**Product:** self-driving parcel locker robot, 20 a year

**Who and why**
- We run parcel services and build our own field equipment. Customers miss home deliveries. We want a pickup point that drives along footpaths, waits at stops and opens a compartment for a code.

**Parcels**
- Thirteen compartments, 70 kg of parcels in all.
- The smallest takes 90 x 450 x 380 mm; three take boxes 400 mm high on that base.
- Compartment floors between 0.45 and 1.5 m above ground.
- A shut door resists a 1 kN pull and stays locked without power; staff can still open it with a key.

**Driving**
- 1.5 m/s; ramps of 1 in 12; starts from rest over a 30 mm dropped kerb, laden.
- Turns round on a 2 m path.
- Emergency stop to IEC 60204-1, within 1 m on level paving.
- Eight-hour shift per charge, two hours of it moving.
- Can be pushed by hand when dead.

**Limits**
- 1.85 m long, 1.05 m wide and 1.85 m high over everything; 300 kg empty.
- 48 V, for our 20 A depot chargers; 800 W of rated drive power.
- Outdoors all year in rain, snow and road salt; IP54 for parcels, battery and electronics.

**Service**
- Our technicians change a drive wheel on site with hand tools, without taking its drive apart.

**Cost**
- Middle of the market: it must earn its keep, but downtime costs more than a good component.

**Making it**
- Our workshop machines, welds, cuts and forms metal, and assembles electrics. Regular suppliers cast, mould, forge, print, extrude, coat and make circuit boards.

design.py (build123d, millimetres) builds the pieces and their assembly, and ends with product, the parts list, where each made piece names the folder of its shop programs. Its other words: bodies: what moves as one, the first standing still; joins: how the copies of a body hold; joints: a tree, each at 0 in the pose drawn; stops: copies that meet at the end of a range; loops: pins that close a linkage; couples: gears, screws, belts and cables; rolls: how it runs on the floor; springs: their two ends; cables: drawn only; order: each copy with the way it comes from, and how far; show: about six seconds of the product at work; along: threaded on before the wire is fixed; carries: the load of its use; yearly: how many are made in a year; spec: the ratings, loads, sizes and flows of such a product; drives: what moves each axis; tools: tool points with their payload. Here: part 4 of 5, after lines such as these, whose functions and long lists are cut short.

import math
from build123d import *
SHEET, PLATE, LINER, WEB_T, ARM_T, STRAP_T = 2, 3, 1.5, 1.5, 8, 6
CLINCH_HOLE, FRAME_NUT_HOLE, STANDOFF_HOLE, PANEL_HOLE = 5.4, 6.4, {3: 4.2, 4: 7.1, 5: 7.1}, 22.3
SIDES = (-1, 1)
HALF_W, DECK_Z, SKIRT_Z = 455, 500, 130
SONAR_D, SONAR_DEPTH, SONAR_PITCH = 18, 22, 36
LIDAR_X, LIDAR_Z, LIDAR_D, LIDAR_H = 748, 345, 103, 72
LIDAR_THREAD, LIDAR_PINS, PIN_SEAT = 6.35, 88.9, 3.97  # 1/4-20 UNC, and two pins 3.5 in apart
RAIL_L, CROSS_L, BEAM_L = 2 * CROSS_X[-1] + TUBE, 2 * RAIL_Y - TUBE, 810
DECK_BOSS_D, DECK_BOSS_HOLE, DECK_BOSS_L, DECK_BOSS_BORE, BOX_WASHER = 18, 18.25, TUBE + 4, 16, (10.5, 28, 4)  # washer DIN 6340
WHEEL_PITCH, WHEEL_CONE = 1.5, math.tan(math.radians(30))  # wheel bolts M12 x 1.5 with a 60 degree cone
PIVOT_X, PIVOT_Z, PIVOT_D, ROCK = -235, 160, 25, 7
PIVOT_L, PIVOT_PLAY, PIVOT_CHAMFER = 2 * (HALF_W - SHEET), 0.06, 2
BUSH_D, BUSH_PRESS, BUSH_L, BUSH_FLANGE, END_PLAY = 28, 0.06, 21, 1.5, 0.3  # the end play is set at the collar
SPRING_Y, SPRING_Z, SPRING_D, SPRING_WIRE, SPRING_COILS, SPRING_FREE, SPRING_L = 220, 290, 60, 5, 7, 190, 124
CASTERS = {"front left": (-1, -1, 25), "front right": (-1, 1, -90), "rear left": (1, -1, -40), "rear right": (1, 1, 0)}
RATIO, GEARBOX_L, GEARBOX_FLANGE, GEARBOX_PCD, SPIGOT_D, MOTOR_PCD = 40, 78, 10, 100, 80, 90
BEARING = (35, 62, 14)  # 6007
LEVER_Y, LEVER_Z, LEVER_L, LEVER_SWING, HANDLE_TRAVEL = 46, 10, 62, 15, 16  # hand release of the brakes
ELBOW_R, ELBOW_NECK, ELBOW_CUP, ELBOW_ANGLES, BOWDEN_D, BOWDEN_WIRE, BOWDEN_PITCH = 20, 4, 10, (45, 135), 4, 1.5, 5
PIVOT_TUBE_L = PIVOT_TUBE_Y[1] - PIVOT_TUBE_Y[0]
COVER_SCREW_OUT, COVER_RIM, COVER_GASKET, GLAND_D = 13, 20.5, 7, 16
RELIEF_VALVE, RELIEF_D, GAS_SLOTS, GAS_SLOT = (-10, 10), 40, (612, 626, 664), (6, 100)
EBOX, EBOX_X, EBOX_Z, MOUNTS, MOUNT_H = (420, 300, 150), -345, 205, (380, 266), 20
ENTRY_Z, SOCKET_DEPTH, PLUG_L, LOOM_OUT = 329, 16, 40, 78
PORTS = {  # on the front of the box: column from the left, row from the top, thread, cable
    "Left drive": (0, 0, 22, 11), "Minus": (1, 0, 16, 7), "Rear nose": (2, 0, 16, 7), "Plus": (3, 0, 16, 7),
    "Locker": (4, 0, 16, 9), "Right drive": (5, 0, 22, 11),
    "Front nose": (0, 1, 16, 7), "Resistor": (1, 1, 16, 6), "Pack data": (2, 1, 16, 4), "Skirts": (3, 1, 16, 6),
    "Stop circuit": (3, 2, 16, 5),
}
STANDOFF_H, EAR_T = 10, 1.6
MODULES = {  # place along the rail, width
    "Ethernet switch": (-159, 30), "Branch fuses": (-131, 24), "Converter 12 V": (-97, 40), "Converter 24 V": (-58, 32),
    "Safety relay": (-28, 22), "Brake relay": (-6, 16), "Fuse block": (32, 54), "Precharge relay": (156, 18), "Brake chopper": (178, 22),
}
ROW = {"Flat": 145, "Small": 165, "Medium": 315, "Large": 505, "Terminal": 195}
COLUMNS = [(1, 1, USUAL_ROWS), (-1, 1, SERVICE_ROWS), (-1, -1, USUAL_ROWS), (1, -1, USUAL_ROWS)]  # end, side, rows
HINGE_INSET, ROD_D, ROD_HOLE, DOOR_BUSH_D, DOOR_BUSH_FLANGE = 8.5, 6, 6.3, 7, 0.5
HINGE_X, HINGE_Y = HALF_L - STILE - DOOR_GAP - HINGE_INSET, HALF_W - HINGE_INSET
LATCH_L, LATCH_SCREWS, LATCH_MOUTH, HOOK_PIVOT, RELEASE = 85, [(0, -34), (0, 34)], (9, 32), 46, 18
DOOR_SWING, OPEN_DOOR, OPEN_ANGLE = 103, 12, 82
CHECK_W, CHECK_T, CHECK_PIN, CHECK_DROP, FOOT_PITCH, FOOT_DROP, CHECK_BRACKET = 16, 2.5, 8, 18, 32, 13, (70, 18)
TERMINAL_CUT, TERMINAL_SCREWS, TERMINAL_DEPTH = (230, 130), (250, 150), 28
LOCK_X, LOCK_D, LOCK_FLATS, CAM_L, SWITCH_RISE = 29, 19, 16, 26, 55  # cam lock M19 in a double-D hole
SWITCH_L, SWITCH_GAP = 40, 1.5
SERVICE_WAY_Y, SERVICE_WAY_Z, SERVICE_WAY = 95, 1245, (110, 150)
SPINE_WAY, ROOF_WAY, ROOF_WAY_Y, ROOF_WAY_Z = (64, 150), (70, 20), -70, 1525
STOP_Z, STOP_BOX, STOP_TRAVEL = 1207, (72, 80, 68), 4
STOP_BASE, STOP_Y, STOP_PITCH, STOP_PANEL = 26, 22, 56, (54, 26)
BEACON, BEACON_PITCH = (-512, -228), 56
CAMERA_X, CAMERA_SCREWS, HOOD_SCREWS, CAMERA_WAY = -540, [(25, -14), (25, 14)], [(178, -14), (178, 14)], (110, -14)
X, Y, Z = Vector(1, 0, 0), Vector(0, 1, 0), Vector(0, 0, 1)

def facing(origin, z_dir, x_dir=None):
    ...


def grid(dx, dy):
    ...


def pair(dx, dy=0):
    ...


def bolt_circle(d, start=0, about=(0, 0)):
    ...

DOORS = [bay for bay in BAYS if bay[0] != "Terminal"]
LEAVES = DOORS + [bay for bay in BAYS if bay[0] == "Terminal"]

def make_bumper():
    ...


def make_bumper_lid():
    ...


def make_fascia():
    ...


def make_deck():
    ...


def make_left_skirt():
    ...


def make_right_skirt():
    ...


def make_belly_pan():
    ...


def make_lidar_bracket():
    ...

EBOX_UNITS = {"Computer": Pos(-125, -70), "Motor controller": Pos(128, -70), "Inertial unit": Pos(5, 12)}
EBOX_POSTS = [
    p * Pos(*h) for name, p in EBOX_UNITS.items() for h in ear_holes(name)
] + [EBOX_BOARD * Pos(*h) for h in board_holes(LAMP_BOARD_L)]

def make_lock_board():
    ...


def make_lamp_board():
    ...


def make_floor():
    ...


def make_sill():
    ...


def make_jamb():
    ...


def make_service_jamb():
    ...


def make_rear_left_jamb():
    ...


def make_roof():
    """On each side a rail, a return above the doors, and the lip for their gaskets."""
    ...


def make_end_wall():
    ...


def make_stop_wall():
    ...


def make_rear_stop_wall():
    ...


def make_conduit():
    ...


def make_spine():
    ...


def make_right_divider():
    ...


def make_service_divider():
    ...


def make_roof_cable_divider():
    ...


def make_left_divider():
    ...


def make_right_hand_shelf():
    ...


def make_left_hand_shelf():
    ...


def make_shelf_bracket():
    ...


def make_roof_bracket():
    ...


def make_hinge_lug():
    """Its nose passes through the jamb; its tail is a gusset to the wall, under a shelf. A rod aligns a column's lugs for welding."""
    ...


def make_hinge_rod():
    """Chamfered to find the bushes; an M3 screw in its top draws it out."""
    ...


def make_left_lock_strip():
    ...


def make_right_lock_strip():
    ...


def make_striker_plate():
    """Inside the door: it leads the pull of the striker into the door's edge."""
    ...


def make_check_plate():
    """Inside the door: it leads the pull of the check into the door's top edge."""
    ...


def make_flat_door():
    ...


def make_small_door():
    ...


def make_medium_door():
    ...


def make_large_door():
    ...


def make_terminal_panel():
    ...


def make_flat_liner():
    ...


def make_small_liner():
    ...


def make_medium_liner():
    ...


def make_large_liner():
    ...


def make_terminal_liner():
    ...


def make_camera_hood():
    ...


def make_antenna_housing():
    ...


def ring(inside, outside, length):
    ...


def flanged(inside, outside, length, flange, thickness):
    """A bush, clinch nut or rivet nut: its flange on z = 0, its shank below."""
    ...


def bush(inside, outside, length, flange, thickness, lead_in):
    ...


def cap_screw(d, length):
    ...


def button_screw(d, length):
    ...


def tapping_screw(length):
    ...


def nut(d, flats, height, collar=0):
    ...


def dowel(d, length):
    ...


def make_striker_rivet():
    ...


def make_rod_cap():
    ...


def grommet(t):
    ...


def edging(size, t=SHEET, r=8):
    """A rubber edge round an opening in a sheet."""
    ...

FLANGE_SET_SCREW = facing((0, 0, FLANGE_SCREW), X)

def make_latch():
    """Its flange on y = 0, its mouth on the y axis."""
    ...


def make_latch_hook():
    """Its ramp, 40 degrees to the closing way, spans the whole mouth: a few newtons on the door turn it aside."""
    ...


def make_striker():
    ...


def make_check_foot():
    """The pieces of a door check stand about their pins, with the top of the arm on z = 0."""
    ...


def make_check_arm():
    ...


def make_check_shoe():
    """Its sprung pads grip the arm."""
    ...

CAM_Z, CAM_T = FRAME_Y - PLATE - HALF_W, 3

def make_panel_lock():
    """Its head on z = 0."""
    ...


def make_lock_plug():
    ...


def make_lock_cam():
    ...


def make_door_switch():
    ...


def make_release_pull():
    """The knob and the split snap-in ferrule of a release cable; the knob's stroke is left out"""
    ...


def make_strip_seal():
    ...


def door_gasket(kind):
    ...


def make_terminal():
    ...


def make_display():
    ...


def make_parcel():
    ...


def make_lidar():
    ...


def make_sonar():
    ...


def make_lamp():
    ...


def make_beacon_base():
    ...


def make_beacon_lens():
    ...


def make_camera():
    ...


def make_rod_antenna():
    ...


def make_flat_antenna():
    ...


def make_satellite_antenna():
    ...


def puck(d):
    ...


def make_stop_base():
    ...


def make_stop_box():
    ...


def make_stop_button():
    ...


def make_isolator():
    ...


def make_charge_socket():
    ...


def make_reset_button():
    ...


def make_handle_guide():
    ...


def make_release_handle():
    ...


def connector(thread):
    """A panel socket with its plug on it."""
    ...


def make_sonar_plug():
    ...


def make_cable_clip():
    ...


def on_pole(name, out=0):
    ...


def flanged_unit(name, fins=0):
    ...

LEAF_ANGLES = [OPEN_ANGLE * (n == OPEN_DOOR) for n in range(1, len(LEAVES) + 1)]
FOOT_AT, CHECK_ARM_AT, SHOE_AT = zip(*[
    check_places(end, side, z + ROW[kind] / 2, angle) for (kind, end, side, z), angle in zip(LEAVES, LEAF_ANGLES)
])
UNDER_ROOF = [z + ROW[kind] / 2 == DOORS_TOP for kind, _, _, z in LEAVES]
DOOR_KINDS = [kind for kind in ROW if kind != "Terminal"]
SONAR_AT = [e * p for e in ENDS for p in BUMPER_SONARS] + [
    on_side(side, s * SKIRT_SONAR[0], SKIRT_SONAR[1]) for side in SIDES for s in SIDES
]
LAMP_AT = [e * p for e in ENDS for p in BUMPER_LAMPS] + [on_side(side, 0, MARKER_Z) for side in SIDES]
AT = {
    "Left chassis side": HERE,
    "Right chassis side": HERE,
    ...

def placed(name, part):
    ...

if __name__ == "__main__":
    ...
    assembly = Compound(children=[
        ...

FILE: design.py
        *placed("Locker controller", flanged_unit("Locker controller")),  # Locker controller
        *placed("Lamp board", make_lamp_board()),  # Lamp board
        *placed("Lock board", make_lock_board()),  # Lock board
        *placed("Standoff", ring(3, STANDOFF_HOLE[3], STANDOFF_H)),  # Standoff
        *placed("Standoff screw", cap_screw(3, 8)),  # Standoff screw
        *placed("Belly pan", make_belly_pan()),  # Belly pan
        *placed("Belly screw", button_screw(5, 8)),  # Belly screw
        *placed("Belly nut", flanged(5, FRAME_NUT_HOLE, 0.9, 8.7, 2)),  # Belly nut
        *placed("Bumper", make_bumper()),  # Bumper
        *placed("Bumper lid", make_bumper_lid()),  # Bumper lid
        *placed("Bumper screw", button_screw(6, 16)),  # Bumper screw
        *placed("Bumper lid screw", button_screw(5, 8)),  # Bumper lid screw
        *placed("Bumper lid nut", flanged(5, FRAME_NUT_HOLE, 0.9, 8.7, 2)),  # Bumper lid nut
        *placed("Clip screw", button_screw(5, 8)),  # Clip screw
        *placed("Cable clip", make_cable_clip()),  # Cable clip
        *placed("Nose connector", connector(22)),  # Nose connector
        *placed("Nose connector nut", nut(22, 27, 5)),  # Nose connector nut
        *placed("Lidar bracket", make_lidar_bracket()),  # Lidar bracket
        *placed("Bracket screw", button_screw(5, 10)),  # Bracket screw
        *placed("Bracket nut", flanged(5, FRAME_NUT_HOLE, 0.9, 8.7, 2)),  # Bracket nut
        *placed("Lidar pin", dowel(4, 8)),  # Lidar pin
        *placed("Lidar", make_lidar()),  # Lidar
        *placed("Lidar window", ring(LIDAR_D - 10, LIDAR_D - 2, 38)),  # Lidar window
        *placed("Lidar screw", cap_screw(LIDAR_THREAD, 9.5)),  # Lidar screw
        *placed("Deck", make_deck()),  # Deck
        *placed("Fascia", make_fascia()),  # Fascia
        *placed("Left skirt", make_left_skirt()),  # Left skirt
        *placed("Right skirt", make_right_skirt()),  # Right skirt
        *placed("Skirt screw", button_screw(6, 16)),  # Skirt screw
        *placed("Axle screw", button_screw(10, 20)),  # Axle screw
        *placed("Sonar", make_sonar()),  # Sonar
        *placed("Sonar plug", make_sonar_plug()),  # Sonar plug
        *placed("Sonar screw", button_screw(3, 8)),  # Sonar screw
        *placed("Head lamp", make_lamp()),  # Head lamp
        *placed("Tail lamp", make_lamp()),  # Tail lamp
        *placed("Side lamp", make_lamp()),  # Side lamp
        *placed("Lamp screw", button_screw(4, 10)),  # Lamp screw
        *placed("Lamp nut", flanged(4, CLINCH_HOLE, 0.9, 7.9, 2)),  # Lamp nut
        *placed("Isolator", make_isolator()),  # Isolator
        *placed("Charge socket", make_charge_socket()),  # Charge socket
        *placed("Reset button", make_reset_button()),  # Reset button
        *placed("Handle guide", make_handle_guide()),  # Handle guide
        *placed("Release handle", make_release_handle()),  # Release handle
        *placed("Panel nut", nut(22, 27, 5)),  # Panel nut
        *placed("Floor", make_floor()),  # Floor
        *placed("Roof", make_roof()),  # Roof
        *placed("Spine", make_spine()),  # Spine
        *placed("End wall", make_end_wall()),  # End wall
        *placed("Stop wall", make_stop_wall()),  # Stop wall
        *placed("Rear stop wall", make_rear_stop_wall()),  # Rear stop wall
        *placed("Conduit", make_conduit()),  # Conduit
        *placed("Jamb", make_jamb()),  # Jamb
        *placed("Service jamb", make_service_jamb()),  # Service jamb
        *placed("Rear left jamb", make_rear_left_jamb()),  # Rear left jamb
        *placed("Sill", make_sill()),  # Sill
        *placed("Right divider", make_right_divider()),  # Right divider
        *placed("Service divider", make_service_divider()),  # Service divider
        *placed("Roof cable divider", make_roof_cable_divider()),  # Roof cable divider
        *placed("Left divider", make_left_divider()),  # Left divider
        *placed("Right hand shelf", make_right_hand_shelf()),  # Right hand shelf
        *placed("Left hand shelf", make_left_hand_shelf()),  # Left hand shelf
        *placed("Hinge lug", make_hinge_lug()),  # Hinge lug
        *placed("Hinge rod", make_hinge_rod()),  # Hinge rod
        *placed("Rod cap", make_rod_cap()),  # Rod cap
        *placed("Rod keeper", cap_screw(4, 16)),  # Rod keeper
        *placed("Keeper nut", flanged(4, CLINCH_HOLE, 0.9, 7.9, 2)),  # Keeper nut
        *placed("Breather", make_rod_cap()),  # Breather
        *placed("Release pull", make_release_pull()),  # Release pull
        *placed("Spine edging", edging(SPINE_WAY)),  # Spine edging
        *placed("Service edging", edging(SERVICE_WAY)),  # Service edging
        *placed("Roof edging", edging(ROOF_WAY)),  # Roof edging
        *placed("Left lock strip", make_left_lock_strip()),  # Left lock strip
        *placed("Right lock strip", make_right_lock_strip()),  # Right lock strip
        *placed("Strip screw", button_screw(4, 8)),  # Strip screw
        *placed("Strip nut", flanged(4, CLINCH_HOLE, 0.9, 7.9, 2)),  # Strip nut
        *placed("Strip seal", make_strip_seal()),  # Strip seal
        *placed("Latch", make_latch()),  # Latch
        *placed("Latch hook", make_latch_hook()),  # Latch hook
        *placed("Latch screw", button_screw(4, 8)),  # Latch screw
        *placed("Flat door", make_flat_door()),  # Flat door
        *placed("Small door", make_small_door()),  # Small door
        *placed("Medium door", make_medium_door()),  # Medium door
        *placed("Large door", make_large_door()),  # Large door
        *placed("Flat liner", make_flat_liner()),  # Flat liner
        *placed("Small liner", make_small_liner()),  # Small liner
        *placed("Medium liner", make_medium_liner()),  # Medium liner
        *placed("Large liner", make_large_liner()),  # Large liner
        *placed("Flat gasket", door_gasket("Flat")),  # Flat gasket
        *placed("Small gasket", door_gasket("Small")),  # Small gasket
        *placed("Medium gasket", door_gasket("Medium")),  # Medium gasket
        *placed("Large gasket", door_gasket("Large")),  # Large gasket
        *placed("Terminal gasket", door_gasket("Terminal")),  # Terminal gasket
        *placed("Door bush", bush(ROD_D + 0.08, DOOR_BUSH_D + BUSH_PRESS, 3, 10, DOOR_BUSH_FLANGE, 0.3)),  # Door bush
        *placed("Check foot", make_check_foot()),  # Check foot
        *placed("Check arm", make_check_arm()),  # Check arm
        *placed("Check shoe", make_check_shoe()),  # Check shoe
        *placed("Check plate", make_check_plate()),  # Check plate
        *placed("Foot screw", button_screw(4, 10)),  # Foot screw
        *placed("Foot nut", flanged(4, CLINCH_HOLE, 0.9, 7.9, 2)),  # Foot nut
        *placed("Check screw", button_screw(5, 16)),  # Check screw
        *placed("Check nut", flanged(5, FRAME_NUT_HOLE, 0.9, 8.7, 2)),  # Check nut
        *placed("Shelf bracket", make_shelf_bracket()),  # Shelf bracket
        *placed("Roof bracket", make_roof_bracket()),  # Roof bracket
        *placed("Striker", make_striker()),  # Striker
        *placed("Striker plate", make_striker_plate()),  # Striker plate
        *placed("Striker rivet", make_striker_rivet()),  # Striker rivet
        *placed("Terminal panel", make_terminal_panel()),  # Terminal panel
        *placed("Terminal liner", make_terminal_liner()),  # Terminal liner
        *placed("Terminal", make_terminal()),  # Terminal
        *placed("Display", make_display()),  # Display
        *placed("Terminal screw", button_screw(4, 8)),  # Terminal screw
        *placed("Panel lock", make_panel_lock()),  # Panel lock
        *placed("Lock plug", make_lock_plug()),  # Lock plug
        *placed("Lock nut", nut(LOCK_D, 22, 4)),  # Lock nut
        *placed("Lock cam", make_lock_cam()),  # Lock cam
        *placed("Cam screw", button_screw(5, 8)),  # Cam screw
        *placed("Door switch", make_door_switch()),  # Door switch
        *placed("Switch nut", nut(12, 16, 4)),  # Switch nut
        *placed("Box washer", ring(*BOX_WASHER)),  # Box washer
        *placed("Box bolt", cap_screw(10, 40)),  # Box bolt
        *placed("Stop base", make_stop_base()),  # Stop base
        *placed("Stop box", make_stop_box()),  # Stop box
        *placed("Stop button", make_stop_button()),  # Stop button
        *placed("Stop box screw", button_screw(4, 10)),  # Stop box screw
        *placed("Beacon base", make_beacon_base()),  # Beacon base
        *placed("Beacon lens", make_beacon_lens()),  # Beacon lens
        *placed("Camera", make_camera()),  # Camera
        *placed("Roof grommet", grommet(SHEET)),  # Roof grommet
        *placed("Camera hood", make_camera_hood()),  # Camera hood
        *placed("Rod antenna", make_rod_antenna()),  # Rod antenna
        *placed("Flat antenna", make_flat_antenna()),  # Flat antenna
        *placed("Puck antenna", puck(56)),  # Puck antenna
        *placed("Antenna housing", make_antenna_housing()),  # Antenna housing
        *placed("Satellite antenna", make_satellite_antenna()),  # Satellite antenna
        *placed("Antenna nut", nut(12, 16, 4)),  # Antenna nut
        *placed("Roof screw", button_screw(4, 10)),  # Roof screw
        *placed("Housing screw", tapping_screw(13)),  # Housing screw
        *placed("Parcel", make_parcel()),  # Parcel
    ])


# Copies by name


def every(*names):
    return [f"{name}-{k}" for name in names for k in range(1, len(AT[name]) + 1)]


def share(k, count, *names):
    """The copies of each piece that belong to the k-th of so many like groups."""
    return [copy for name in names for i, copy in enumerate(every(name)) if i * count // len(AT[name]) == k]


def where(copy):
    name, _, number = copy.rpartition("-")
    return AT[name][int(number) - 1]


def xyz(v):
    return [round(c, 4) for c in v]


def spot(copy, x=0, y=0, z=0):
    return (where(copy) * Pos(x, y, z)).position


def axis_of(copy):
    return where(copy).z_axis.direction


def door_copy(k, piece):
    kind = LEAVES[k][0]
    name = "Terminal panel" if (kind, piece) == ("Terminal", "door") else f"{kind} {piece}"
    return f"{name}-{sum(leaf[0] == kind for leaf in LEAVES[: k + 1])}"


def bracket_copy(k):
    return f"{'Roof' if UNDER_ROOF[k] else 'Shelf'} bracket-{UNDER_ROOF[: k + 1].count(UNDER_ROOF[k])}"


def ceiling_copy(k):
    _, end, side, z = LEAVES[k]
    return min((c for c in ["Roof-1", *in_quarter(end, side, *SHELF_NAMES)] if spot(c).Z > z), key=lambda c: spot(c).Z)


def in_quarter(end, side, *names):
    return [c for c in every(*names) if spot(c).X * end > 0 and spot(c).Y * side > 0]


HANDS = ("left", "right")
CHASSIS_SIDES = every("Left chassis side", "Right chassis side")
SKIRTS = every("Left skirt", "Right skirt")
ELBOWS = every("Left Bowden elbow", "Right Bowden elbow")
WALLS = every("Rear stop wall", "Stop wall", "End wall")
JAMBS = ["Jamb-1", "Service jamb-1", "Jamb-2", "Rear left jamb-1"]
DIVIDERS = every("Right divider", "Service divider", "Roof cable divider", "Left divider")
SHELF_NAMES = ("Right hand shelf", "Left hand shelf")
BOX_POSTS, BAY_POSTS = every("Standoff")[: len(EBOX_POSTS)], every("Standoff")[len(EBOX_POSTS) :]
NUMBERS = [f"{n:02}" for n in range(1, len(DOORS) + 1)]
LEAF_NAMES = [f"door {number}" for number in NUMBERS] + ["service door"]

# Pieces

ALUMINIUM, STEEL, STRONG_STEEL = "aluminium 5052-H32", "mild steel S235", "structural steel S355"
BLACK, TURQUOISE, GREY = "#1b1b1d paint", "#58b3c0 paint", "#3a3a3e paint"
MADE = [
    (STEEL, BLACK, ["Left chassis side", "Right chassis side", "Bulkhead", "Side rail", "Cross member", "Caster beam"]),
    (STEEL, BLACK, ["Bearer", "Mount bearer", "Bulkhead post", "Skirt stay", "Bumper stay"]),
    (STEEL, BLACK, ["Diaphragm", "Pivot tie", "Gusset", "Slot wall", "Service bracket", "Spring bridge", "Spring seat"]),
    (STRONG_STEEL, BLACK, ["Deck boss"]),
    ("spring steel", BLACK, ["Rocker spring"]),
    (STRONG_STEEL, BLACK, ["Caster pad", "Pivot boss", "Stop pin", "Rocker arm", "Inner arm", "Hub strap", "Pad rib", "Pivot tube"]),
    (STRONG_STEEL, "zinc steel", ["Wheel axle", "Hub flange"]),
    ("alloy steel 42CrMo4", "chrome", ["Pivot axle"]),
    ("stainless steel 304", "stainless steel", ["Hinge rod", "Caster spacer"]),
    ("aluminium 6061-T6", "aluminium", ["Bearing housing", "Spring cap"]),
    (ALUMINIUM, "aluminium", ["Electronics box", "Electronics front", "Electronics back", "Electronics rim", "Electronics lid"]),
    (ALUMINIUM, "aluminium", ["Striker plate", "Check plate"]),
    (ALUMINIUM, "aluminium", ["Battery tray", "Battery hood", "Battery end", "Battery frame", "Battery cover"]),
    (ALUMINIUM, BLACK, ["Belly pan", "Bumper", "Bumper lid", "Lidar bracket", "Deck", "Fascia", "Left skirt", "Right skirt"]),
    (ALUMINIUM, TURQUOISE, ["Floor", "Roof", "End wall", "Stop wall", "Rear stop wall", "Jamb", "Service jamb", "Rear left jamb"]),
    (ALUMINIUM, TURQUOISE, ["Sill", "Hinge lug", "Terminal panel", *(f"{kind} door" for kind in DOOR_KINDS)]),
    (ALUMINIUM, GREY, ["Shelf bracket", "Roof bracket", "Conduit"]),
    (ALUMINIUM, GREY, ["Spine", "Right divider", "Service divider", "Roof cable divider", "Left divider", *SHELF_NAMES]),
    (ALUMINIUM, "#c4c4c0 paint", [f"{kind} liner" for kind in ROW]),
    (ALUMINIUM, GREY, ["Left lock strip", "Right lock strip"]),
    ("PA12", "white plastic", ["Camera hood"]),
    ("PA12", "#50565e plastic", ["Antenna housing"]),
    ("FR4", "green", ["Lock board", "Lamp board"]),
    (STEEL, "zinc steel", ["Loop bracket"]),
]
# Every machine screw that has no locking nut is set with medium threadlocker.
STANDARD = {
    "ISO4762 M3x8": ["Standoff screw"], "ISO4762 M4x16": ["Rod keeper"], "ISO4762 M5x16": ["Motor screw"],
    "ISO4762 M6x12": ["Tray screw", "Mount screw"], "ISO4762 M8x12": ["Pad screw"], "ISO4762 M8x20": ["Bulkhead screw"],
    "ISO4762 M8x30": ["Gearbox screw"], "ISO4762 M10x40": ["Box bolt"], "ISO7380 M3x8": ["Sonar screw"],
    "ISO7380 M4x8": ["Rail screw", "Strip screw", "Latch screw", "Terminal screw"],
    "ISO7380 M4x10": ["Lamp screw", "Stop box screw", "Roof screw", "Foot screw"],
    "ISO7380 M5x8": ["Belly screw", "Bumper lid screw", "Clip screw", "Cam screw"],
    "ISO7380 M5x10": ["Cover screw", "Bracket screw", "Electronics lid screw", "Resistor screw", "Loop screw"],
    "ISO7380 M5x16": ["Check screw"], "ISO4032 M5": ["Elbow nut"],
    "ISO7380 M6x16": ["Skirt screw", "Bumper screw"], "ISO7380 M10x20": ["Axle screw"],
    "ISO4017 M10x25": ["Caster bolt"], "ISO4017 M10x30": ["Strap bolt"], "ISO4017 M12x40": ["Flange bolt"],
    "ISO4017 M12x100": ["Caster axle"], "ISO4026 M8x8": ["Set screw", "Ring screw"],
    "ISO4017 M16x90": ["Preload bolt"], "ISO4035 M16": ["Preload nut"],
    "ISO7040 M6": ["Mount nut"], "ISO7040 M10": ["Caster nut", "Strap nut"], "ISO7040 M12": ["Caster axle nut", "Flange nut"],
    "ISO2338 8x50": ["Dowel"], "ISO2338 6x16": ["Nose dowel"], "ISO2338 4x8": ["Lidar pin"], "GLAND M16": ["Cable gland"],
    "TAPPING 4.2x13": ["Housing screw"], "RIVET 4x6.5": ["Striker rivet"],
    "CLINCH M4": ["Rail nut", "Strip nut", "Lamp nut", "Keeper nut", "Foot nut"],
    "CLINCH M5": ["Belly nut", "Bumper lid nut", "Bracket nut", "Resistor nut", "Check nut"],
    "STANDOFF M3x10": ["Standoff"], "STANDOFF M5x8": ["Cover standoff", "Lid standoff"], "STANDOFF M5x25": ["Loop standoff"],
    "BEARING 6201": ["Caster bearing outer", "Caster bearing inner"],
}
STAINLESS = {"material": "stainless steel 304", "finish": "stainless steel"}
PITCH = {3: 0.5, 4: 0.7, 5: 0.8, 6: 1, LIDAR_THREAD: 1.27, 8: 1.25, 10: 1.5, 12: 1, GLAND_D: 1.5, LOCK_D: 1, 22: 1.5, RELIEF_D: 1.5}


def threads(d, z0, z1, at=((0, 0),), male=False, pitch=None):
    places, pitch = [p if isinstance(p, Location) else Pos(*p) for p in at], pitch or PITCH[d]
    return [
        {"male": male, "d": d, "pitch": pitch, "from": xyz((p * Pos(0, 0, z0)).position), "to": xyz((p * Pos(0, 0, z1)).position)}
        for p in places
    ]


def bought(name, material, finish, grams=None, tapped=None):
    return {
        "bought": name, "material": material, "finish": finish,
        **({"grams": grams} if grams else {}), **({"threads": tapped} if tapped else {})
    }


MOTOR = "brushless servo motor 48 V 400 W 1.27 N m, IP65, with 24 V spring brake 1.6 N m, hand release lever and 2500-line encoder"
GEARBOX = "planetary gearbox size 80, 40:1, 110 N m rated, 175 N m peak, keyed shaft 20"
FLANGE_BEARING = "self-aligning flange ball bearing unit 207, bore 35, two bolts at 130, sealed, composite housing"
HANDLE = "twist-lock pull handle with key lock, two Bowden cables and interlock contact, IP65"
CHECK = "sliding friction door stay, stainless, 15 N of drag, 1.5 kN at its stop"
LOCK = "keyed disc-tumbler cam lock M19, IP65"
CONNECTOR = "keyed circular connector, socket and screw-locked plug, {}, IP67"
INSERTS = {  # each has its own insert or key position, so that no plug enters another socket
    "Left drive": "servo hybrid 58 V 30 A with brake and encoder contacts, coding 1",
    "Right drive": "servo hybrid 58 V 30 A with brake and encoder contacts, coding 2",
    "Plus": "one touch-proof pole 58 V 70 A, coding 1", "Minus": "one touch-proof pole 58 V 70 A, coding 2",
    "Front nose": "hybrid 12 V 5 A with Ethernet, coding 3", "Rear nose": "hybrid 12 V 5 A with Ethernet, coding 4",
    "Locker": "hybrid 30 V 10 A with Ethernet and four signal contacts, coding 5",
    "Resistor": "M12 L-coded 63 V 16 A", "Pack data": "M12 B-coded 5 poles 30 V 4 A",
    "Skirts": "M12 A-coded 12 poles 30 V 1.5 A", "Stop circuit": "M12 A-coded 8 poles 30 V 2 A",
}
SONAR = "ultrasonic sensor 12 V 0.2 W, RS-485, with M8 plugs, IP67"
WHEEL = "trailer wheel 4.80/4.00-8, 4 x 100"
CASTER = "swivel castor bracket for a 220 wheel, plate 135 x 110, 150 kg"
CASTER_WHEEL = "castor wheel with foam-filled tyre 2.50-4"
LATCH = "push-to-lock gear-motor locker latch 12 V 2 A, 1 N m, 1.5 kN, IP65, with hook spring, ejector, door switch and cable release"
LIDAR = "16-beam lidar sensor 12 V 8 W, IP67"
STOP = "emergency stop switch in a box, two normally closed contacts 24 V 3 A, IP66"
BEACON_LAMP = "amber LED beacon 12 V 10 W, IP67"
TERMINAL = "outdoor code terminal with display and keypad 12 V 6 W, IP65"
EPDM = ("rubber EPDM", "black rubber")
ZINC = ("steel", "zinc steel")
BLACK_PLASTIC, GREY_PLASTIC = ("PC", "black plastic"), ("PC", "#c8c8c4 plastic")
BOUGHT = {
    "Rocker buffer": bought("polyurethane buffer sleeve 19 x 32 x 20, 90 Shore A", "rubber PU", "black rubber"),
    "Skirt rivet nut": bought("rivet nut M6", *ZINC, tapped=threads(6, 1.5, -14)),
    "Collar": bought("shaft collar DIN 705 A 25", *ZINC, tapped=threads(8, 20, PIVOT_D / 2, [facing((0, 0, 8), X)])),
    "Pivot bush": bought("flanged polymer plain bush 25 x 28 x 21", "acetal (POM)", "dark grey plastic"),
    "Door bush": bought("flanged hinge bush 6 x 7 x 3.5, stainless with PTFE lining", "stainless steel 304", "stainless steel"),
    "Hub bearing outer": bought("ball bearing 6007-2RS, 35 x 62 x 14", "bearing steel 100Cr6", "steel", 105),
    "Hub bearing inner": bought("ball bearing 6007-2RS, 35 x 62 x 14", "bearing steel 100Cr6", "steel", 50),
    "Lip seal": bought("radial shaft seal DIN 3760 42 x 62 x 7", "rubber NBR", "black rubber"),
    "Shaft circlip": {**bought("circlip DIN 471 35 x 1.5", "spring steel", "blackened steel"), "flexible": True},
    "Bore circlip": {**bought("circlip DIN 472 62 x 2", "spring steel", "blackened steel"), "flexible": True},
    "Flange bearing": bought(FLANGE_BEARING, "PA6-GF30", "black plastic", 380),
    "Flange bearing ring": bought(
        FLANGE_BEARING, "bearing steel 100Cr6", "steel", 270, threads(8, 23.5, BEARING[0] / 2, [FLANGE_SET_SCREW])
    ),
    "Wheel bolt": bought("cone-seat wheel bolt M12 x 1.5 x 16", *ZINC, tapped=threads(12, 0, -16, male=True, pitch=WHEEL_PITCH)),
    "Bulkhead nut": bought("self-clinching nut M8", *ZINC, tapped=threads(8, -2.2, 5.5)),
    "Drive rim": bought(WHEEL, "steel", "#b4b4b4 paint", 1900),
    "Drive tyre": bought(WHEEL, "rubber NR", "black rubber", 2700),
    "Key": bought("parallel key DIN 6885 B 6 x 6 x 25", "steel C45", "steel"),
    "Gearbox": bought(GEARBOX, "steel", "blackened steel", 1750, threads(5, -GEARBOX_L, 12 - GEARBOX_L, bolt_circle(MOTOR_PCD, 45))),
    "Planet carrier": bought(GEARBOX, "steel", "steel", 720),
    "Sun shaft": bought(GEARBOX, "steel", "steel", 130),
    "Motor stator": bought(MOTOR, "aluminium", "black paint", 1250),
    "Motor rotor": bought(MOTOR, "steel", "steel", 600),
    "Brake": bought(MOTOR, "steel", "black paint", 550),

    "Brake lever": bought(MOTOR, *ZINC, 22),
    "Encoder": bought(MOTOR, "aluminium", "black paint", 110),
    "Caster plate": bought(CASTER, "steel", "blackened steel", 750),
    "Caster fork": bought(CASTER, "steel", "blackened steel", 850),
    "Caster rim": bought(CASTER_WHEEL, "aluminium", "#55575a paint", 450),
    "Caster tyre": bought(CASTER_WHEEL, "rubber NR", "#3a3837 rubber", 950),
    "Battery": bought(
        "LiFePO4 battery pack 48 V 40 Ah, 60 A, with BMS protection, thermistor and heater",
        "aluminium", "dark grey paint", 21000, threads(8, 10, -4, [on_pole("plus")])
    ),
    "Main fuse": bought("battery terminal fuse 58 V 60 A", "PA6", "red plastic", 60, threads(8, 0, -12, male=True)),
    "Rubber mount": bought(
        "anti-vibration mount 25 x 20, M6 stud and M6 socket", "steel", "black rubber",
        30, threads(6, 0, -10, male=True) + threads(6, MOUNT_H, MOUNT_H - 10)
    ),
    "Battery pad": bought("rubber buffer 40 x 50 with M8 socket", "rubber NR", "black rubber", 85, threads(8, 0, 10)),
    "Cover gasket": bought("self-adhesive EPDM sponge seal 8 x 7, joined to a frame", "foam", "black rubber"),
    "Lid gasket": bought("self-adhesive EPDM sponge seal 8 x 7, joined to a large frame", "foam", "black rubber"),
    "Strip seal": bought("self-adhesive EPDM sponge tape 3 x 2.8", "foam", "black rubber"),
    "Gland nut": bought("gland lock nut M16 x 1.5", "brass C360", "nickel", tapped=threads(GLAND_D, 0, 4)),
    "Relief valve": bought(
        "battery vent M40 x 1.5 with breather membrane, bursting at 0.1 bar, IP67", "PA6", "black plastic",
        tapped=threads(RELIEF_D, 0, -10, male=True)
    ),
    "Valve nut": bought("gland lock nut M40 x 1.5", "PA6", "black plastic", tapped=threads(RELIEF_D, 0, 5)),
    "Box washer": bought("heavy washer DIN 6340 10.5 x 28 x 4", *ZINC),
    "Filter fan": bought("snap-in filter fan 12 V 2 W, 15 m3/h, IP54", *GREY_PLASTIC, 110),
    "Outlet filter": bought("snap-in outlet filter, IP54", *GREY_PLASTIC, 35),
    "Breakout": bought("potted cable breakout with M22 panel thread, 58 V 30 A, IP67", *BLACK_PLASTIC, 40, threads(22, 0, -16, male=True)),
    "Breather": bought("push-in membrane breather plug, IP67", *EPDM),
    "Rod cap": bought("rubber blanking cap 5.3", *EPDM),
    "Cable clip": bought("cable tie mount with an M5 insert", "PA6", "black plastic", tapped=threads(5, 0, 7.5)),
    "Loop clamp": bought("rubber-lined P-clip DIN 3016-1, 13 x 12, for M5", *ZINC, 8),
    "Edge clip": bought("edge clip with steel claw and cable tie, for a sheet of 3", "PA6", "black plastic"),
    **{
        f"{hand.capitalize()} Bowden elbow": bought(
            f"lined Bowden cable elbow, {angle} degrees, M5", "brass C260", "nickel", tapped=threads(5, 0, -13, male=True)
        )
        for hand, angle in zip(HANDS, ELBOW_ANGLES)
    },
    "Roof grommet": bought("cable grommet 7 x 12 x 2", *EPDM),
    "Tube plug": bought("ribbed plug for tube 40 x 40 x 2", "LDPE", "black plastic"),
    **{
        name: bought(f"grommet edging strip for the {name.split()[0].lower()} cables", *EPDM)
        for name in ("Spine edging", "Service edging", "Roof edging", "Loom edging")
    },
    "DIN rail": bought("top-hat rail EN 60715 35 x 7.5", *ZINC),
    "Ethernet switch": bought("Ethernet switch for DIN rail, 5 ports, two with 12 V power feed, 12 V 3 W", *GREY_PLASTIC, 180),
    "Branch fuses": bought("resettable electronic fuse block 12 V with minus bar for DIN rail: 10, 7.5, 5, 3 and 1 A", *GREY_PLASTIC, 110),
    "Converter 12 V": bought("DC-DC converter 48 V to 12 V 240 W for DIN rail", *GREY_PLASTIC, 520),
    "Converter 24 V": bought("DC-DC converter 48 V to 24 V 60 W for DIN rail", *GREY_PLASTIC, 220),
    "Safety relay": bought(
        "two-channel safety relay 24 V 2 W with feedback input, instant contacts and contacts that open 1.5 s later, for DIN rail",
        "PC", "yellow plastic", 170
    ),
    "Brake relay": bought("brake relay 24 V, two contacts 8 A, for DIN rail", *GREY_PLASTIC, 70),
    "Fuse block": bought("fuse block 58 V with minus bar for DIN rail: fuses 40 A, 7.5 A and 3 A", *GREY_PLASTIC, 230),
    "Contactor": bought("DC contactor 48 V 50 A with mirror contact, coil 24 V 3 W, for DIN rail", *GREY_PLASTIC, 380),
    "Precharge relay": bought("precharge relay 48 V with 33 ohm resistor and ready contact, coil 24 V, for DIN rail", *GREY_PLASTIC, 90),
    "Brake chopper": bought("brake chopper 48 V 15 A, switching at 58 V, for DIN rail", *GREY_PLASTIC, 130),
    "Brake resistor": bought("aluminium-cased braking resistor 4.7 ohm, 300 W on a chassis, IP65", "aluminium", "aluminium", 650),
    "Computer": bought("fanless computer 12 V 45 W", "aluminium", "black paint", 1400),
    "Motor controller": bought("two-channel brushless motor controller 48 V 2 x 30 A, CAN", "aluminium", "aluminium", 600),
    "Inertial unit": bought("inertial sensor unit, USB 5 V 0.5 W", "aluminium", "orange paint", 40),
    "Router": bought("LTE and Wi-Fi router with satellite receiver 12 V 8 W", "aluminium", "dark grey paint", 400),
    "Locker controller": bought("embedded controller with RS-485, 12 V 5 W", "aluminium", "aluminium", 220),
    "Lidar": bought(LIDAR, "aluminium", "aluminium", 780, threads(LIDAR_THREAD, 0, 7.2)),
    "Lidar screw": bought("socket cap screw 1/4-20 UNC x 3/8", *STAINLESS.values(), tapped=threads(LIDAR_THREAD, 0, -9.5, male=True)),
    "Lidar window": bought(LIDAR, "PC", "#0c2430 plastic", 50),
    "Sonar": bought(SONAR, *BLACK_PLASTIC, 20, threads(3, -SHEET, -SHEET - 7, pair(SONAR_PITCH))),
    "Sonar plug": bought(SONAR, *BLACK_PLASTIC, 6),
    "Head lamp": bought("white LED strip lamp 12 V 4 W, IP67", "PC", "white plastic", 55),
    "Tail lamp": bought("red LED strip lamp 12 V 2 W, IP67", "PC", "#b01c18 plastic", 55),
    "Side lamp": bought("amber LED strip lamp 12 V 2 W, IP67", "PC", "#f0640a plastic", 55),
    "Isolator": bought("battery isolator switch 48 V 100 A, IP67", "PA6", "red plastic", 110, threads(22, 0, -16, male=True)),
    "Charge socket": bought("charge socket 58 V 20 A with cap and interlock, IP67", *BLACK_PLASTIC, 60, threads(22, 0, -16, male=True)),
    "Reset button": bought("piezo reset switch 24 V 0.2 A, IP68", "aluminium", "blue paint", 40, threads(22, 0, -16, male=True)),
    "Handle guide": bought(HANDLE, *BLACK_PLASTIC, 60, threads(22, 0, -16, male=True)),
    "Release handle": bought(HANDLE, "PA6", "yellow plastic", 40),
    **{
        f"{name} connector": bought(
            CONNECTOR.format(INSERTS[name]), *BLACK_PLASTIC, {22: 80, 16: 45}[thread], threads(thread, 0, -SOCKET_DEPTH, male=True)
        )
        for name, (_, _, thread, _) in PORTS.items()
    },
    "Socket nut": bought("socket nut M16 x 1.5", "PA6", "black plastic", tapped=threads(16, 0, 5)),
    "Nose connector": bought(CONNECTOR.format("hybrid 12 V 5 A with potted tails"), *BLACK_PLASTIC, 80, threads(22, 0, -16, male=True)),
    **{
        name: bought(f"{name.lower()} M22 x 1.5", "PA6", "black plastic", tapped=threads(22, 0, 5))
        for name in ("Panel nut", "Drive socket nut", "Nose connector nut", "Breakout nut")
    },
    **{name: bought(CHECK, *STAINLESS.values()) for name in ("Check foot", "Check arm", "Check shoe")},
    "Panel lock": bought(LOCK, "zinc", "chrome", tapped=threads(LOCK_D, 0, -20, male=True)),
    "Lock plug": bought(LOCK, "brass C360", "chrome", tapped=threads(5, CAM_Z - CAM_T + 0.3, CAM_Z + 7)),
    "Lock cam": bought(LOCK, *ZINC),
    "Lock nut": bought("lock nut M19 x 1", *ZINC, tapped=threads(LOCK_D, 0, 4)),
    "Door switch": bought(
        "all-metal (factor 1) inductive proximity sensor M12, flush, 4 mm on aluminium, 12 V 0.1 W, NPN open collector, IP67",
        "brass C360", "nickel", 25, threads(12, 0, -SWITCH_L, male=True)
    ),
    "Switch nut": bought("sensor nut M12 x 1", "brass C360", "nickel", tapped=threads(12, 0, 4)),
    "Release pull": bought("snap-in pull knob of a Bowden release cable", "acetal (POM)", "red plastic"),
    "Latch": bought(LATCH, *ZINC, 170, threads(4, 0, 4, [facing((x, 0, z), Y) for x, z in LATCH_SCREWS])),
    "Latch hook": bought(LATCH, *ZINC, 22),
    "Striker": bought("round-wire loop striker for a push-to-lock latch", "stainless steel 304", "stainless steel"),
    **{
        f"{kind} gasket": bought(f"self-adhesive hollow EPDM sponge seal 8 x 9, 30 N/m, {kind.lower()} frame", "foam", "black rubber")
        for kind in ROW
    },
    "Terminal": bought(TERMINAL, "aluminium", "dark grey paint", 1100, threads(4, 0, 7.5, grid(*TERMINAL_SCREWS))),
    "Display": bought(TERMINAL, "PC", "#0c2430 plastic", 100),
    "Stop base": bought(STOP, *BLACK_PLASTIC, 70, threads(4, 0, 10, [(STOP_Y, y) for _, y in pair(0, STOP_PITCH)])),
    "Stop box": bought(STOP, *GREY_PLASTIC, 120),
    "Stop button": bought(STOP, "PC", "#c8201e plastic", 25),
    "Beacon base": bought(BEACON_LAMP, *BLACK_PLASTIC, 300, threads(4, 0, 10, pair(BEACON_PITCH))),
    "Beacon lens": bought(BEACON_LAMP, "PC", "#e8680c plastic", 80),
    "Camera": bought("outdoor dome camera 12 V 4 W, IP66", *BLACK_PLASTIC, 220, threads(4, 0, 10, CAMERA_SCREWS)),
    "Rod antenna": bought("LTE rod antenna, M12 stud", *BLACK_PLASTIC, 35, threads(12, 0, -14, male=True)),
    "Flat antenna": bought("low-profile LTE antenna, M12 stud", "PC", "#50565e plastic", 160, threads(12, 0, -14, male=True)),
    "Puck antenna": bought("Wi-Fi puck antenna, M12 stud", *BLACK_PLASTIC, 45, threads(12, 0, -14, male=True)),
    "Satellite antenna": bought("GNSS antenna, M12 stud", *BLACK_PLASTIC, 30, threads(12, 0, -14, male=True)),
    "Antenna nut": bought("panel nut M12 x 1", "stainless steel 304", "stainless steel", tapped=threads(12, 0, 4)),
    "Parcel": {**bought("cardboard parcel", "card", "#b08a58 paint", 1500), "prop": True},
}
PIECES = {
    **{
        name: {"folder": name.lower().replace(" ", "_"), "material": material, "finish": finish}
        for material, finish, names in MADE for name in names
    },
    **{
        name: {"bought": standard, **(STAINLESS if standard.startswith(("ISO7380", "ISO4762", "ISO4026", "TAPPING")) else {})}
        for standard, names in STANDARD.items() for name in names
    },
    **BOUGHT,
}

# Bodies and joints

ROCKER_WELDMENT = ("Rocker arm", "Pivot tube", "Inner arm", "Pad rib", "Spring seat")
ROCKER_FITTINGS = (
    "Pivot bush", "Bearing housing", "Hub bearing outer", "Bore circlip", "Lip seal", "Hub strap", "Strap bolt", "Strap nut",
    "Flange bearing", "Flange bolt", "Flange nut", "Gearbox", "Gearbox screw", "Motor stator", "Brake", "Encoder", "Motor screw",
    "Loop bracket", "Loop standoff", "Loop clamp", "Loop screw", "Elbow nut",
)
WHEEL_PARTS = (
    "Wheel axle", "Hub flange", "Drive rim", "Drive tyre", "Wheel bolt", "Key", "Planet carrier", "Hub bearing inner", "Shaft circlip",
    "Flange bearing ring", "Ring screw",
)
BODIES, JOINTS, STOPS, LOOPS, COUPLES, DRIVES, SPRINGS = {"frame": CHASSIS_SIDES}, [], [], [], [], [], []


def hinge(name, on, copies, at, axis, **more):
    BODIES[name] = copies
    JOINTS.append({"name": name, "type": "hinge", "on": on, "moves": name, "at": xyz(at), "axis": xyz(axis), **more})


def slide(name, copy, guide, way, travel):
    """The knob of a bought unit, which latches in its guide."""
    BODIES[name] = [copy]
    JOINTS.append({
        "name": name, "type": "slide", "on": "frame", "moves": name, "at": xyz(spot(copy)), "axis": xyz(axis_of(copy) * way),
        "range": [0, travel], "holds_by": [guide, copy],
    })


slide("brake release", "Release handle-1", "Handle guide-1", 1, HANDLE_TRAVEL)
slide("stop button", "Stop button-1", "Stop box-1", -1, STOP_TRAVEL)
slide("rear stop button", "Stop button-2", "Stop box-2", -1, STOP_TRAVEL)

# The ground moves the rockers. The 6007 locates each wheel axle; the flange bearing aligns itself, and is locked where it comes to stand.
# Each spring presses its drive wheel down with 360 N (200 to 520 N over the travel): the two carry half of the laden weight.
for k, hand in enumerate(HANDS):
    n, rocker, wheel, rotor = k + 1, f"{hand} rocker", f"{hand} wheel", f"{hand} rotor"
    carried = share(k, 2, *ROCKER_WELDMENT, *ROCKER_FITTINGS) + share(k, 4, "Caster pad", "Caster plate", "Caster bolt", "Caster nut")
    hinge(rocker, "frame", [*carried, ELBOWS[k]], spot(f"Pivot tube-{n}", z=PIVOT_TUBE_L / 2), Y, range=[-ROCK, ROCK], holds_by="load")
    hinge(wheel, rocker, share(k, 2, *WHEEL_PARTS), spot(f"Drive tyre-{n}"), -Y)
    hinge(rotor, rocker, share(k, 2, "Motor rotor", "Sun shaft"), spot(f"Motor rotor-{n}"), -Y)
    STOPS += [{"joint": rocker, "at": s * ROCK, "between": [f"Inner arm-{n}", f"Rocker buffer-{n}"]} for s in SIDES]
    spring = f"Rocker spring-{n}"
    SPRINGS.append({"copy": spring, "from": [rocker, xyz(spot(spring))], "to": ["frame", xyz(spot(spring, z=SPRING_L))]})
    COUPLES.append({"follows": rotor, "drive": wheel, "ratio": RATIO, "between": [f"Sun shaft-{n}", f"Planet carrier-{n}"], "unit": True})
    DRIVES.append({"joint": wheel, "by": [f"Motor stator-{n}", f"Motor rotor-{n}"], "rated": 45, "peak": 110, "speed": 400, "brake": True})
    hinge(f"{hand} brake lever", rocker, [f"Brake lever-{n}"], spot(f"Brake lever-{n}"), -axis_of(f"Brake-{n}"), range=[0, LEVER_SWING])
    COUPLES.append({"follows": f"{hand} brake lever", "drive": "brake release", "ratio": LEVER_SWING / HANDLE_TRAVEL, "cable": True})

for k, name in enumerate(CASTERS):
    fork = share(k, 4, "Caster fork", "Caster axle", "Caster axle nut", "Caster bearing inner", "Caster spacer")
    hinge(f"{name} swivel", f"{HANDS[k]} rocker" if k < 2 else "frame", fork, spot(fork[0], z=-21), Z)
    hinge(
        f"{name} caster", f"{name} swivel", share(k, 4, "Caster rim", "Caster tyre", "Caster bearing outer"),
        spot(f"Caster rim-{k + 1}"), -axis_of(f"Caster rim-{k + 1}")
    )

# A latch lets go under 80 N on its striker at a friction of 0.45; the largest gasket and the ejector put 45 N there.
# A check stops its door 4 degrees short of the stile, on an arm of 93: 100 N at the door's edge is 650 N. Its drag holds 1.4 N m.
for k, (door, (_, end, side, z)) in enumerate(zip(LEAF_NAMES, LEAVES)):
    n, shut, check = k + 1, -LEAF_ANGLES[k], f"{door} check"
    leaf = [door_copy(k, piece) for piece in ("door", "liner", "gasket")]
    leaf += share(k, len(LEAVES), "Door bush", "Check foot", "Check plate", "Foot screw", "Foot nut")
    if k < len(DOORS):
        latch, hooked = f"latch {NUMBERS[k]}", -RELEASE * (n == OPEN_DOOR)
        leaf, freed = leaf + share(k, len(DOORS), "Striker", "Striker plate", "Striker rivet"), {latch: hooked + RELEASE}
        hinge(latch, "frame", [f"Latch hook-{n}"], spot(f"Latch hook-{n}"), axis_of(f"Latch-{n}"), range=[hooked, hooked + RELEASE])
        DRIVES.append({"joint": latch, "by": [f"Latch-{n}", f"Latch hook-{n}"], "rated": 1, "peak": 1.5, "speed": 90})
    else:
        leaf, freed = leaf + every("Terminal", "Display", "Terminal screw", "Panel lock", "Lock nut"), {"service lock": 90}
    hinge(
        door, "frame", leaf, (end * HINGE_X, side * HINGE_Y, z), Z * (-end * side),
        range=[shut, shut + DOOR_SWING], after=freed, holds_by=[f"Check shoe-{n}", f"Check arm-{n}"]
    )
    hinge(check, door, [f"Check arm-{n}"], spot(f"Check arm-{n}", z=-CHECK_T / 2), Z)
    LOOPS.append({
        "between": [check, "frame"], "type": "slot", "at": xyz(spot(f"Check shoe-{n}", z=-CHECK_T / 2)), "axis": xyz(Z),
        "along": xyz(CHECK_ARM_AT[k].x_axis.direction),
    })
    STOPS.append({"joint": door, "at": shut + DOOR_SWING, "between": [f"Check arm-{n}", f"Check shoe-{n}"]})
hinge(
    "service lock", "service door", every("Lock plug", "Lock cam", "Cam screw"), spot("Lock plug-1", z=CAM_Z / 2), axis_of("Lock plug-1"),
    range=[0, 90], holds_by=["Panel lock-1", "Lock plug-1"]
)

# Joins: the frame is MIG welded, and so is each rocker, in a jig. Battery box and electronics box are TIG welded all round.
# The locker panels locate each other by tabs and pilot holes, and are TIG stitched, the shelves one by one before walls and roof close
# them in. After coating, the outer seams, the butts under the gaskets, the seams of the jambs with their dams and lugs, and the roof
# fittings get a bead of polyurethane sealant, which is not drawn
# Each box bolt clamps floor and deck between its washer and the cross member: 18 kN on 480 mm2.

JOINS = []


def join(kind, these, those):
    JOINS.extend([a, b, kind] for a in these for b in those)


join("weld", CHASSIS_SIDES, every("Cross member", "Caster beam", "Bearer", "Mount bearer", "Stop pin", "Diaphragm", "Pivot tie"))
join("weld", ["Diaphragm-1"], ["Cross member-2", "Pivot tie-1"])
join("weld", every("Spring bridge"), every("Cross member")[1:3])
join("weld", ["Service bracket-1"], ["Side rail-2"])
join("weld", every("Side rail"), every("Cross member"))
join("weld", ["Caster beam-1"], share(1, 2, "Caster pad"))
join("weld", ["Battery tray-1"], ["Battery hood-1"])
join("weld", every("Battery tray", "Battery hood"), every("Battery end", "Battery frame"))
join("press", every("Cover standoff"), ["Battery frame-1"])
join("glue", ["Cover gasket-1"], ["Battery cover-1"])
join("weld", every("Electronics box", "Electronics rim"), every("Electronics front", "Electronics back"))
join("weld", ["Electronics box-1"], ["Electronics rim-1"])
join("press", every("Lid standoff"), ["Electronics rim-1"])
join("glue", ["Lid gasket-1"], ["Electronics lid-1"])
join("press", every("Resistor nut"), CHASSIS_SIDES[:1])
join("clamp", ["Edge clip-1"], CHASSIS_SIDES[1:])
join("weld", ["Deck-1"], every("Fascia"))
for k, n in enumerate((1, 2)):
    join("weld", [CHASSIS_SIDES[k]], share(k, 2, "Pivot boss", "Bulkhead post", "Skirt stay"))
    join("weld", [f"Gusset-{n}"], ["Caster beam-1", f"Side rail-{n}"])
    join("weld", [f"Slot wall-{n}"], [every("Cross member")[-k], *every("Side rail")])
    join("weld", [f"Spring seat-{n}"], [f"Inner arm-{n}"])
    join("weld", [f"Bulkhead-{n}"], share(k, 2, "Bumper stay"))
    join("weld", [f"Bumper-{n}"], [f"Bumper lid-{n}"])
    join("weld", [f"Pivot tube-{n}"], share(k, 2, "Rocker arm", "Inner arm"))
    join("weld", [f"Rocker arm-{n}"], [f"Caster pad-{n}", f"Pad rib-{n}"])
    join("weld", [f"Caster pad-{n}", f"Inner arm-{n}"], [f"Pad rib-{n}"])
    join("weld", [f"Wheel axle-{n}"], [f"Hub flange-{n}"])
    join("crimp", share(k, 2, "Skirt rivet nut"), [f"Side rail-{n}"])
    join("press", [f"Dowel-{n}"], [every("Cross member")[-k]])
    join("press", [f"Rocker buffer-{n}"], ["Stop pin-1"])
    join("press", every("Belly nut")[k::2], [CHASSIS_SIDES[k]])
    join("press", share(k, 2, "Bumper lid nut", "Bracket nut", "Bulkhead nut"), [f"Bulkhead-{n}"])
    join("press", share(k, 2, "Lidar pin"), [f"Lidar bracket-{n}"])
    join("press", share(k, 3, "Lamp nut"), [f"Bumper-{n}"])
    join("press", share(4 + k, len(LAMP_AT), "Lamp nut"), [SKIRTS[k]])
    join("press", [f"Loop standoff-{n}"], [f"Loop bracket-{n}"])
    join("press", share(k, 2, "Pivot bush"), [f"Pivot tube-{n}"])
    join("press", share(k, 2, "Hub bearing inner"), [f"Wheel axle-{n}"])
    join("press", share(k, 2, "Hub bearing outer", "Lip seal"), [f"Bearing housing-{n}"])
    join("glue", share(k, 2, "Strip seal"), [f"{HANDS[k].capitalize()} lock strip-1"])
    join("press", [f"Motor rotor-{n}"], [f"Sun shaft-{n}"])  # keyed, and gripped by the clamping hub of the gearbox
for k, (end, side, _) in enumerate(COLUMNS):
    join("weld", share(k, 4, "Deck boss"), share(k, 4, "Cross member"))
    join("press", in_quarter(end, side, "Nose dowel"), in_quarter(end, side, "Bulkhead post"))
    join("press", [f"Keeper nut-{k + 1}"], [JAMBS[k]])
    join("press", share(k, 4, "Caster bearing outer"), share(k, 4, "Caster rim"))
    join("press", share(k, 4, "Strip nut"), [DIVIDERS[k]])
    join("weld", [DIVIDERS[k], WALLS[k]], ["Floor-1", "Roof-1", "Spine-1", *in_quarter(end, side, *SHELF_NAMES)])
    join("weld", [WALLS[k], JAMBS[k]], [f"Sill-{SIDES.index(side) + 1}", *in_quarter(end, side, "Hinge lug")])
    join("weld", [JAMBS[k]], [WALLS[k], "Floor-1", "Roof-1", *in_quarter(end, side, *SHELF_NAMES)])
join("weld", ["Floor-1"], every("Sill"))
join("weld", ["Spine-1"], every("Floor", "Roof", *SHELF_NAMES))
join("weld", ["Conduit-1"], [DIVIDERS[0], WALLS[0]])
for k in range(len(LEAVES)):
    join("weld", [door_copy(k, "liner")], [door_copy(k, "door")])
    join("glue", [door_copy(k, "gasket")], [door_copy(k, "liner")])
    join("press", share(k, len(LEAVES), "Door bush"), [door_copy(k, "door")])
    join("weld", [f"Check plate-{k + 1}"], [door_copy(k, "liner")])
    join("press", share(k, len(LEAVES), "Foot nut"), [f"Check plate-{k + 1}"])
    join("weld", [bracket_copy(k)], [ceiling_copy(k)])
    join("press", [f"Check nut-{k + 1}"], [bracket_copy(k)])
join("press", BOX_POSTS + every("Rail nut"), ["Electronics box-1"])
join("snap", ["Filter fan-1"], ["Electronics front-1"])
join("snap", ["Outlet filter-1"], ["Electronics back-1"])
for k, tube in enumerate(every("Caster beam", "Side rail")):
    join("press", share(k, 3, "Tube plug"), [tube])
join("press", every("Rod cap", "Breather"), ["Roof-1"])
join("press", BAY_POSTS, ["Spine-1"])
join("snap", every("Release pull"), ["Service divider-1"])
join("snap", every(*MODULES, "Contactor"), ["DIN rail-1"])
join("rests", ["Parcel-1"], in_quarter(1, -1, *SHELF_NAMES)[-1:])

# Order of assembly


def put(copies, way, travel=60, **more):
    return [{"put": copies, "from": xyz(way), "travel": travel, **more}]


def axially(copies, travel=40, way=1):
    """Each copy comes along its own axis; those that come the same way share a step."""
    steps = {}
    for copy in copies:
        steps.setdefault(tuple(xyz(axis_of(copy) * way)), []).append(copy)
    return [step for direction, group in steps.items() for step in put(group, direction, travel)]


def by_hand(copies, rise, side):
    """In through a door opening, then along z."""
    return [{"put": copies, "path": [[0, 0, rise], [0, side * (HALF_W + 20), 0]]}]


def group(name, first, steps, way, travel, **more):
    return [{"group": name, "steps": [{"put": first}, *steps]}, *put([f"@{name}"], way, travel, **more)]


def frame_steps():
    steps = [{"put": CHASSIS_SIDES[:1]}, *put(every("Belly nut")[::2], Z), *put(every("Resistor nut", "Bearer", "Mount bearer"), Y)]
    steps += put(["Pivot tie-1"], Y) + put(["Diaphragm-1"], Y)
    steps += group("right side", CHASSIS_SIDES[1:], put(every("Belly nut")[1::2], Z), Y, 60)
    steps += put(every("Caster beam", "Stop pin"), Y, BEAM_L)
    steps += put(share(1, 2, "Caster pad"), -Z) + axially(every("Pivot boss", "Bulkhead post", "Skirt stay"))
    steps += put(every("Cross member"), Z) + put(every("Deck boss", "Spring bridge"), Z) + axially(every("Side rail"))
    steps += put(["Gusset-1"], -Y, 280) + put(["Gusset-2"], Y, 280) + put(["Service bracket-1"], Y, 80)
    steps += put(["Slot wall-1"], -X, 220) + put(["Slot wall-2"], X, 220)
    steps += axially(every("Skirt rivet nut", "Dowel", "Nose dowel", "Rocker buffer", "Tube plug"), 60)
    steps += axially(every("Loom edging") + every("Breakout")[:-1]) + axially(every("Breakout nut")[:-1])
    steps += axially(every("Handle guide", "Release handle"), 60)
    return steps + axially(every("Isolator", "Charge socket", "Reset button", "Panel nut"), 60)


def caster_steps(k):
    axle = axis_of(f"Caster rim-{k + 1}")
    bearings = [step for j in (0, 1) for step in axially(share(2 * k + j, 8, "Caster bearing outer", "Caster bearing inner"))]
    wheel = group(
        f"caster wheel {k + 1}", share(k, 4, "Caster rim", "Caster tyre"),
        [bearings[0], *put(share(k, 4, "Caster spacer"), -axle), bearings[1]], -Z, 200
    )
    caster = group(
        f"caster {k + 1}", share(k, 4, "Caster plate", "Caster fork"),
        wheel + axially(share(k, 4, "Caster axle", "Caster axle nut"), 120), -Z, 100
    )
    nuts = share(k, 4, "Caster nut")
    return caster + put(nuts[:2], -X, 35) + put(nuts[2:], X, 35) + axially(share(k, 4, "Caster bolt"))


def rocker_steps(k):
    def own(*names):
        return share(k, 2, *names)

    hand, out = HANDS[k], Y * SIDES[k]
    steps = put(own("Pivot tube"), -out) + put(own("Inner arm"), -out)
    steps += put(share(k, 4, "Caster pad"), -Z) + put(own("Pad rib", "Spring seat"), Z) + axially(own("Pivot bush"))
    filling = axially(own("Hub bearing outer", "Hub bearing inner")) + axially(own("Bore circlip")) + axially(own("Lip seal"))
    steps += group(f"{hand} hub bearing", own("Bearing housing"), filling, -out, 60)
    # The axle is pressed in against a sleeve on the inner ring, from the open gearbox side.
    steps += group(f"{hand} axle", own("Wheel axle"), put(own("Hub flange"), out, 130), out, 200) + put(own("Shaft circlip"), -out, 40)
    steps += group(f"{hand} gearbox", own("Gearbox", "Planet carrier", "Sun shaft"), put(own("Key"), Z), -out, 80)
    steps += axially(own("Gearbox screw"), 100)
    steps += put(own("Motor stator", "Motor rotor", "Brake", "Brake lever", "Encoder"), -out)
    steps += group(f"{hand} loop bracket", own("Loop bracket"), put(own("Loop standoff"), out), Z, 60) + axially(own("Motor screw"), 140)
    return group(f"{hand} rocker", own("Rocker arm"), steps + caster_steps(k), out, 500)


def spring_steps(k):
    """With the rocker hanging and the nuts run up, the spring goes in by hand; the nuts then wind its cap down."""
    out = Y * SIDES[k]
    steps = put(share(k, 2, "Preload bolt"), Z, 100)
    for copy in share(k, 2, "Spring cap", "Preload nut")[::-1]:
        steps.append({"put": [copy], "path": [xyz(Z * -50), xyz(out * 280)]})
    return steps + put(share(k, 2, "Rocker spring"), out, 280)


def wheel_steps(k):
    """Taken backward, with collar and skirt off (seven screws and the plug of its sonar), these steps change a wheel."""
    def own(*names):
        return share(k, 2, *names)

    out = Y * SIDES[k]
    bearing = axially(own("Flange bearing", "Flange bearing ring")) + axially(own("Flange bolt", "Flange nut"), 60)
    steps = put(own("Drive rim", "Drive tyre"), out, 220) + axially(own("Wheel bolt"), 140)
    steps += group(f"{HANDS[k]} hub strap", own("Hub strap"), bearing, out, 100)
    return steps + axially(own("Strap bolt", "Strap nut"), 35) + axially(own("Ring screw"), 15)


def loop_steps():
    """Clamps and elbows don't pass the windows of the chassis sides: they go in from above, once the rockers are on."""
    steps = put(["Edge clip-1"], Z, 200)
    for copies, travel in ((every("Loop clamp", "Loop screw"), 30), (ELBOWS + every("Elbow nut"), 14)):
        steps += [{"put": [copy], "path": [xyz(axis_of(copy) * travel), xyz(Z * 280)]} for copy in copies]
    return steps


def running_gear_steps():
    steps = put(["Pivot axle-1"], Y, PIVOT_L + 20) + rocker_steps(0) + rocker_steps(1) + spring_steps(0) + spring_steps(1)
    steps += axially(["Brake resistor-1"]) + axially(every("Resistor screw")) + wheel_steps(0) + wheel_steps(1)
    steps += axially(every("Collar")) + axially(every("Set screw"), 60)
    return steps + caster_steps(2) + caster_steps(3)


def battery_steps():
    """The box is welded and anodised bare; then its steel standoffs are pressed in."""
    box = put(["Battery hood-1"], Z) + put(["Battery end-1"], -X)
    box += put(["Battery frame-1"], X, 40) + put(every("Cover standoff"), -X)
    steps = group("battery box", ["Battery tray-1"], box, X, 620)
    steps += put(every("Tray screw"), Z, 400) + put(["Battery-1"], X, 620) + put(["Main fuse-1"], X, 140)
    cover = axially(every("Cable gland", "Relief valve", "Cover gasket", "Battery pad"))
    cover += axially(every("Gland nut", "Valve nut", "Pad screw"))
    return steps + group("battery cover", ["Battery cover-1"], cover, X, 140) + put(every("Cover screw"), X, 100)


def electrics_steps():
    """The box is welded and anodised bare; then its steel standoffs and clinch nuts are pressed in."""
    inside = put(["Electronics front-1"], -X) + put(["Electronics back-1"], X) + put(["Electronics rim-1"], Z, 40)
    inside += put(BOX_POSTS + every("Rail nut"), -Z) + put(every("Lid standoff"), -Z, 170)
    inside += put(every("Rubber mount"), -Z) + put(every("DIN rail", "Mount nut"), Z, 170) + put(every("Rail screw"), Z, 170)
    inside += put(every(*EBOX_UNITS, "Lamp board"), Z, 170)
    inside += put(every("Standoff screw")[: len(BOX_POSTS)], Z, 170) + put(every(*MODULES, "Contactor"), Z, 170)
    inside += axially(every("Filter fan", "Outlet filter"))
    inside += axially([f"{name} connector-1" for name in PORTS]) + axially(every("Drive socket nut", "Socket nut"))
    inside += group("electronics lid", ["Electronics lid-1"], put(["Lid gasket-1"], -Z), Z, 40) + axially(every("Electronics lid screw"))
    steps = battery_steps() + [{"group": "electronics", "steps": [{"put": ["Electronics box-1"]}, *inside]}]
    steps += [{"put": ["@electronics"], "path": [[0, 0, 5], [-580, 0, 0]]}] + put(["Belly pan-1"], -Z, 120) + axially(every("Belly screw"))
    return steps + put(every("Mount screw"), -Z, 90)


def fittings(sonars, lamps):
    """Sensors go into a panel from behind and lamps from outside; each is given by its index."""
    all_lamps = every("Head lamp", "Tail lamp", "Side lamp")
    screws = [
        c for k in sonars for c in share(k, len(SONAR_AT), "Sonar screw")
    ] + [c for k in lamps for c in share(k, len(LAMP_AT), "Lamp screw")]
    nuts = axially([c for k in lamps for c in share(k, len(LAMP_AT), "Lamp nut")], 20)
    return nuts + axially([every("Sonar")[k] for k in sonars], 20, -1) + axially([all_lamps[k] for k in lamps]) + axially(screws)


def deck_steps():
    return group("deck", ["Deck-1"], put(["Fascia-1"], -X, 330) + put(["Fascia-2"], X, 330), Z, 100)
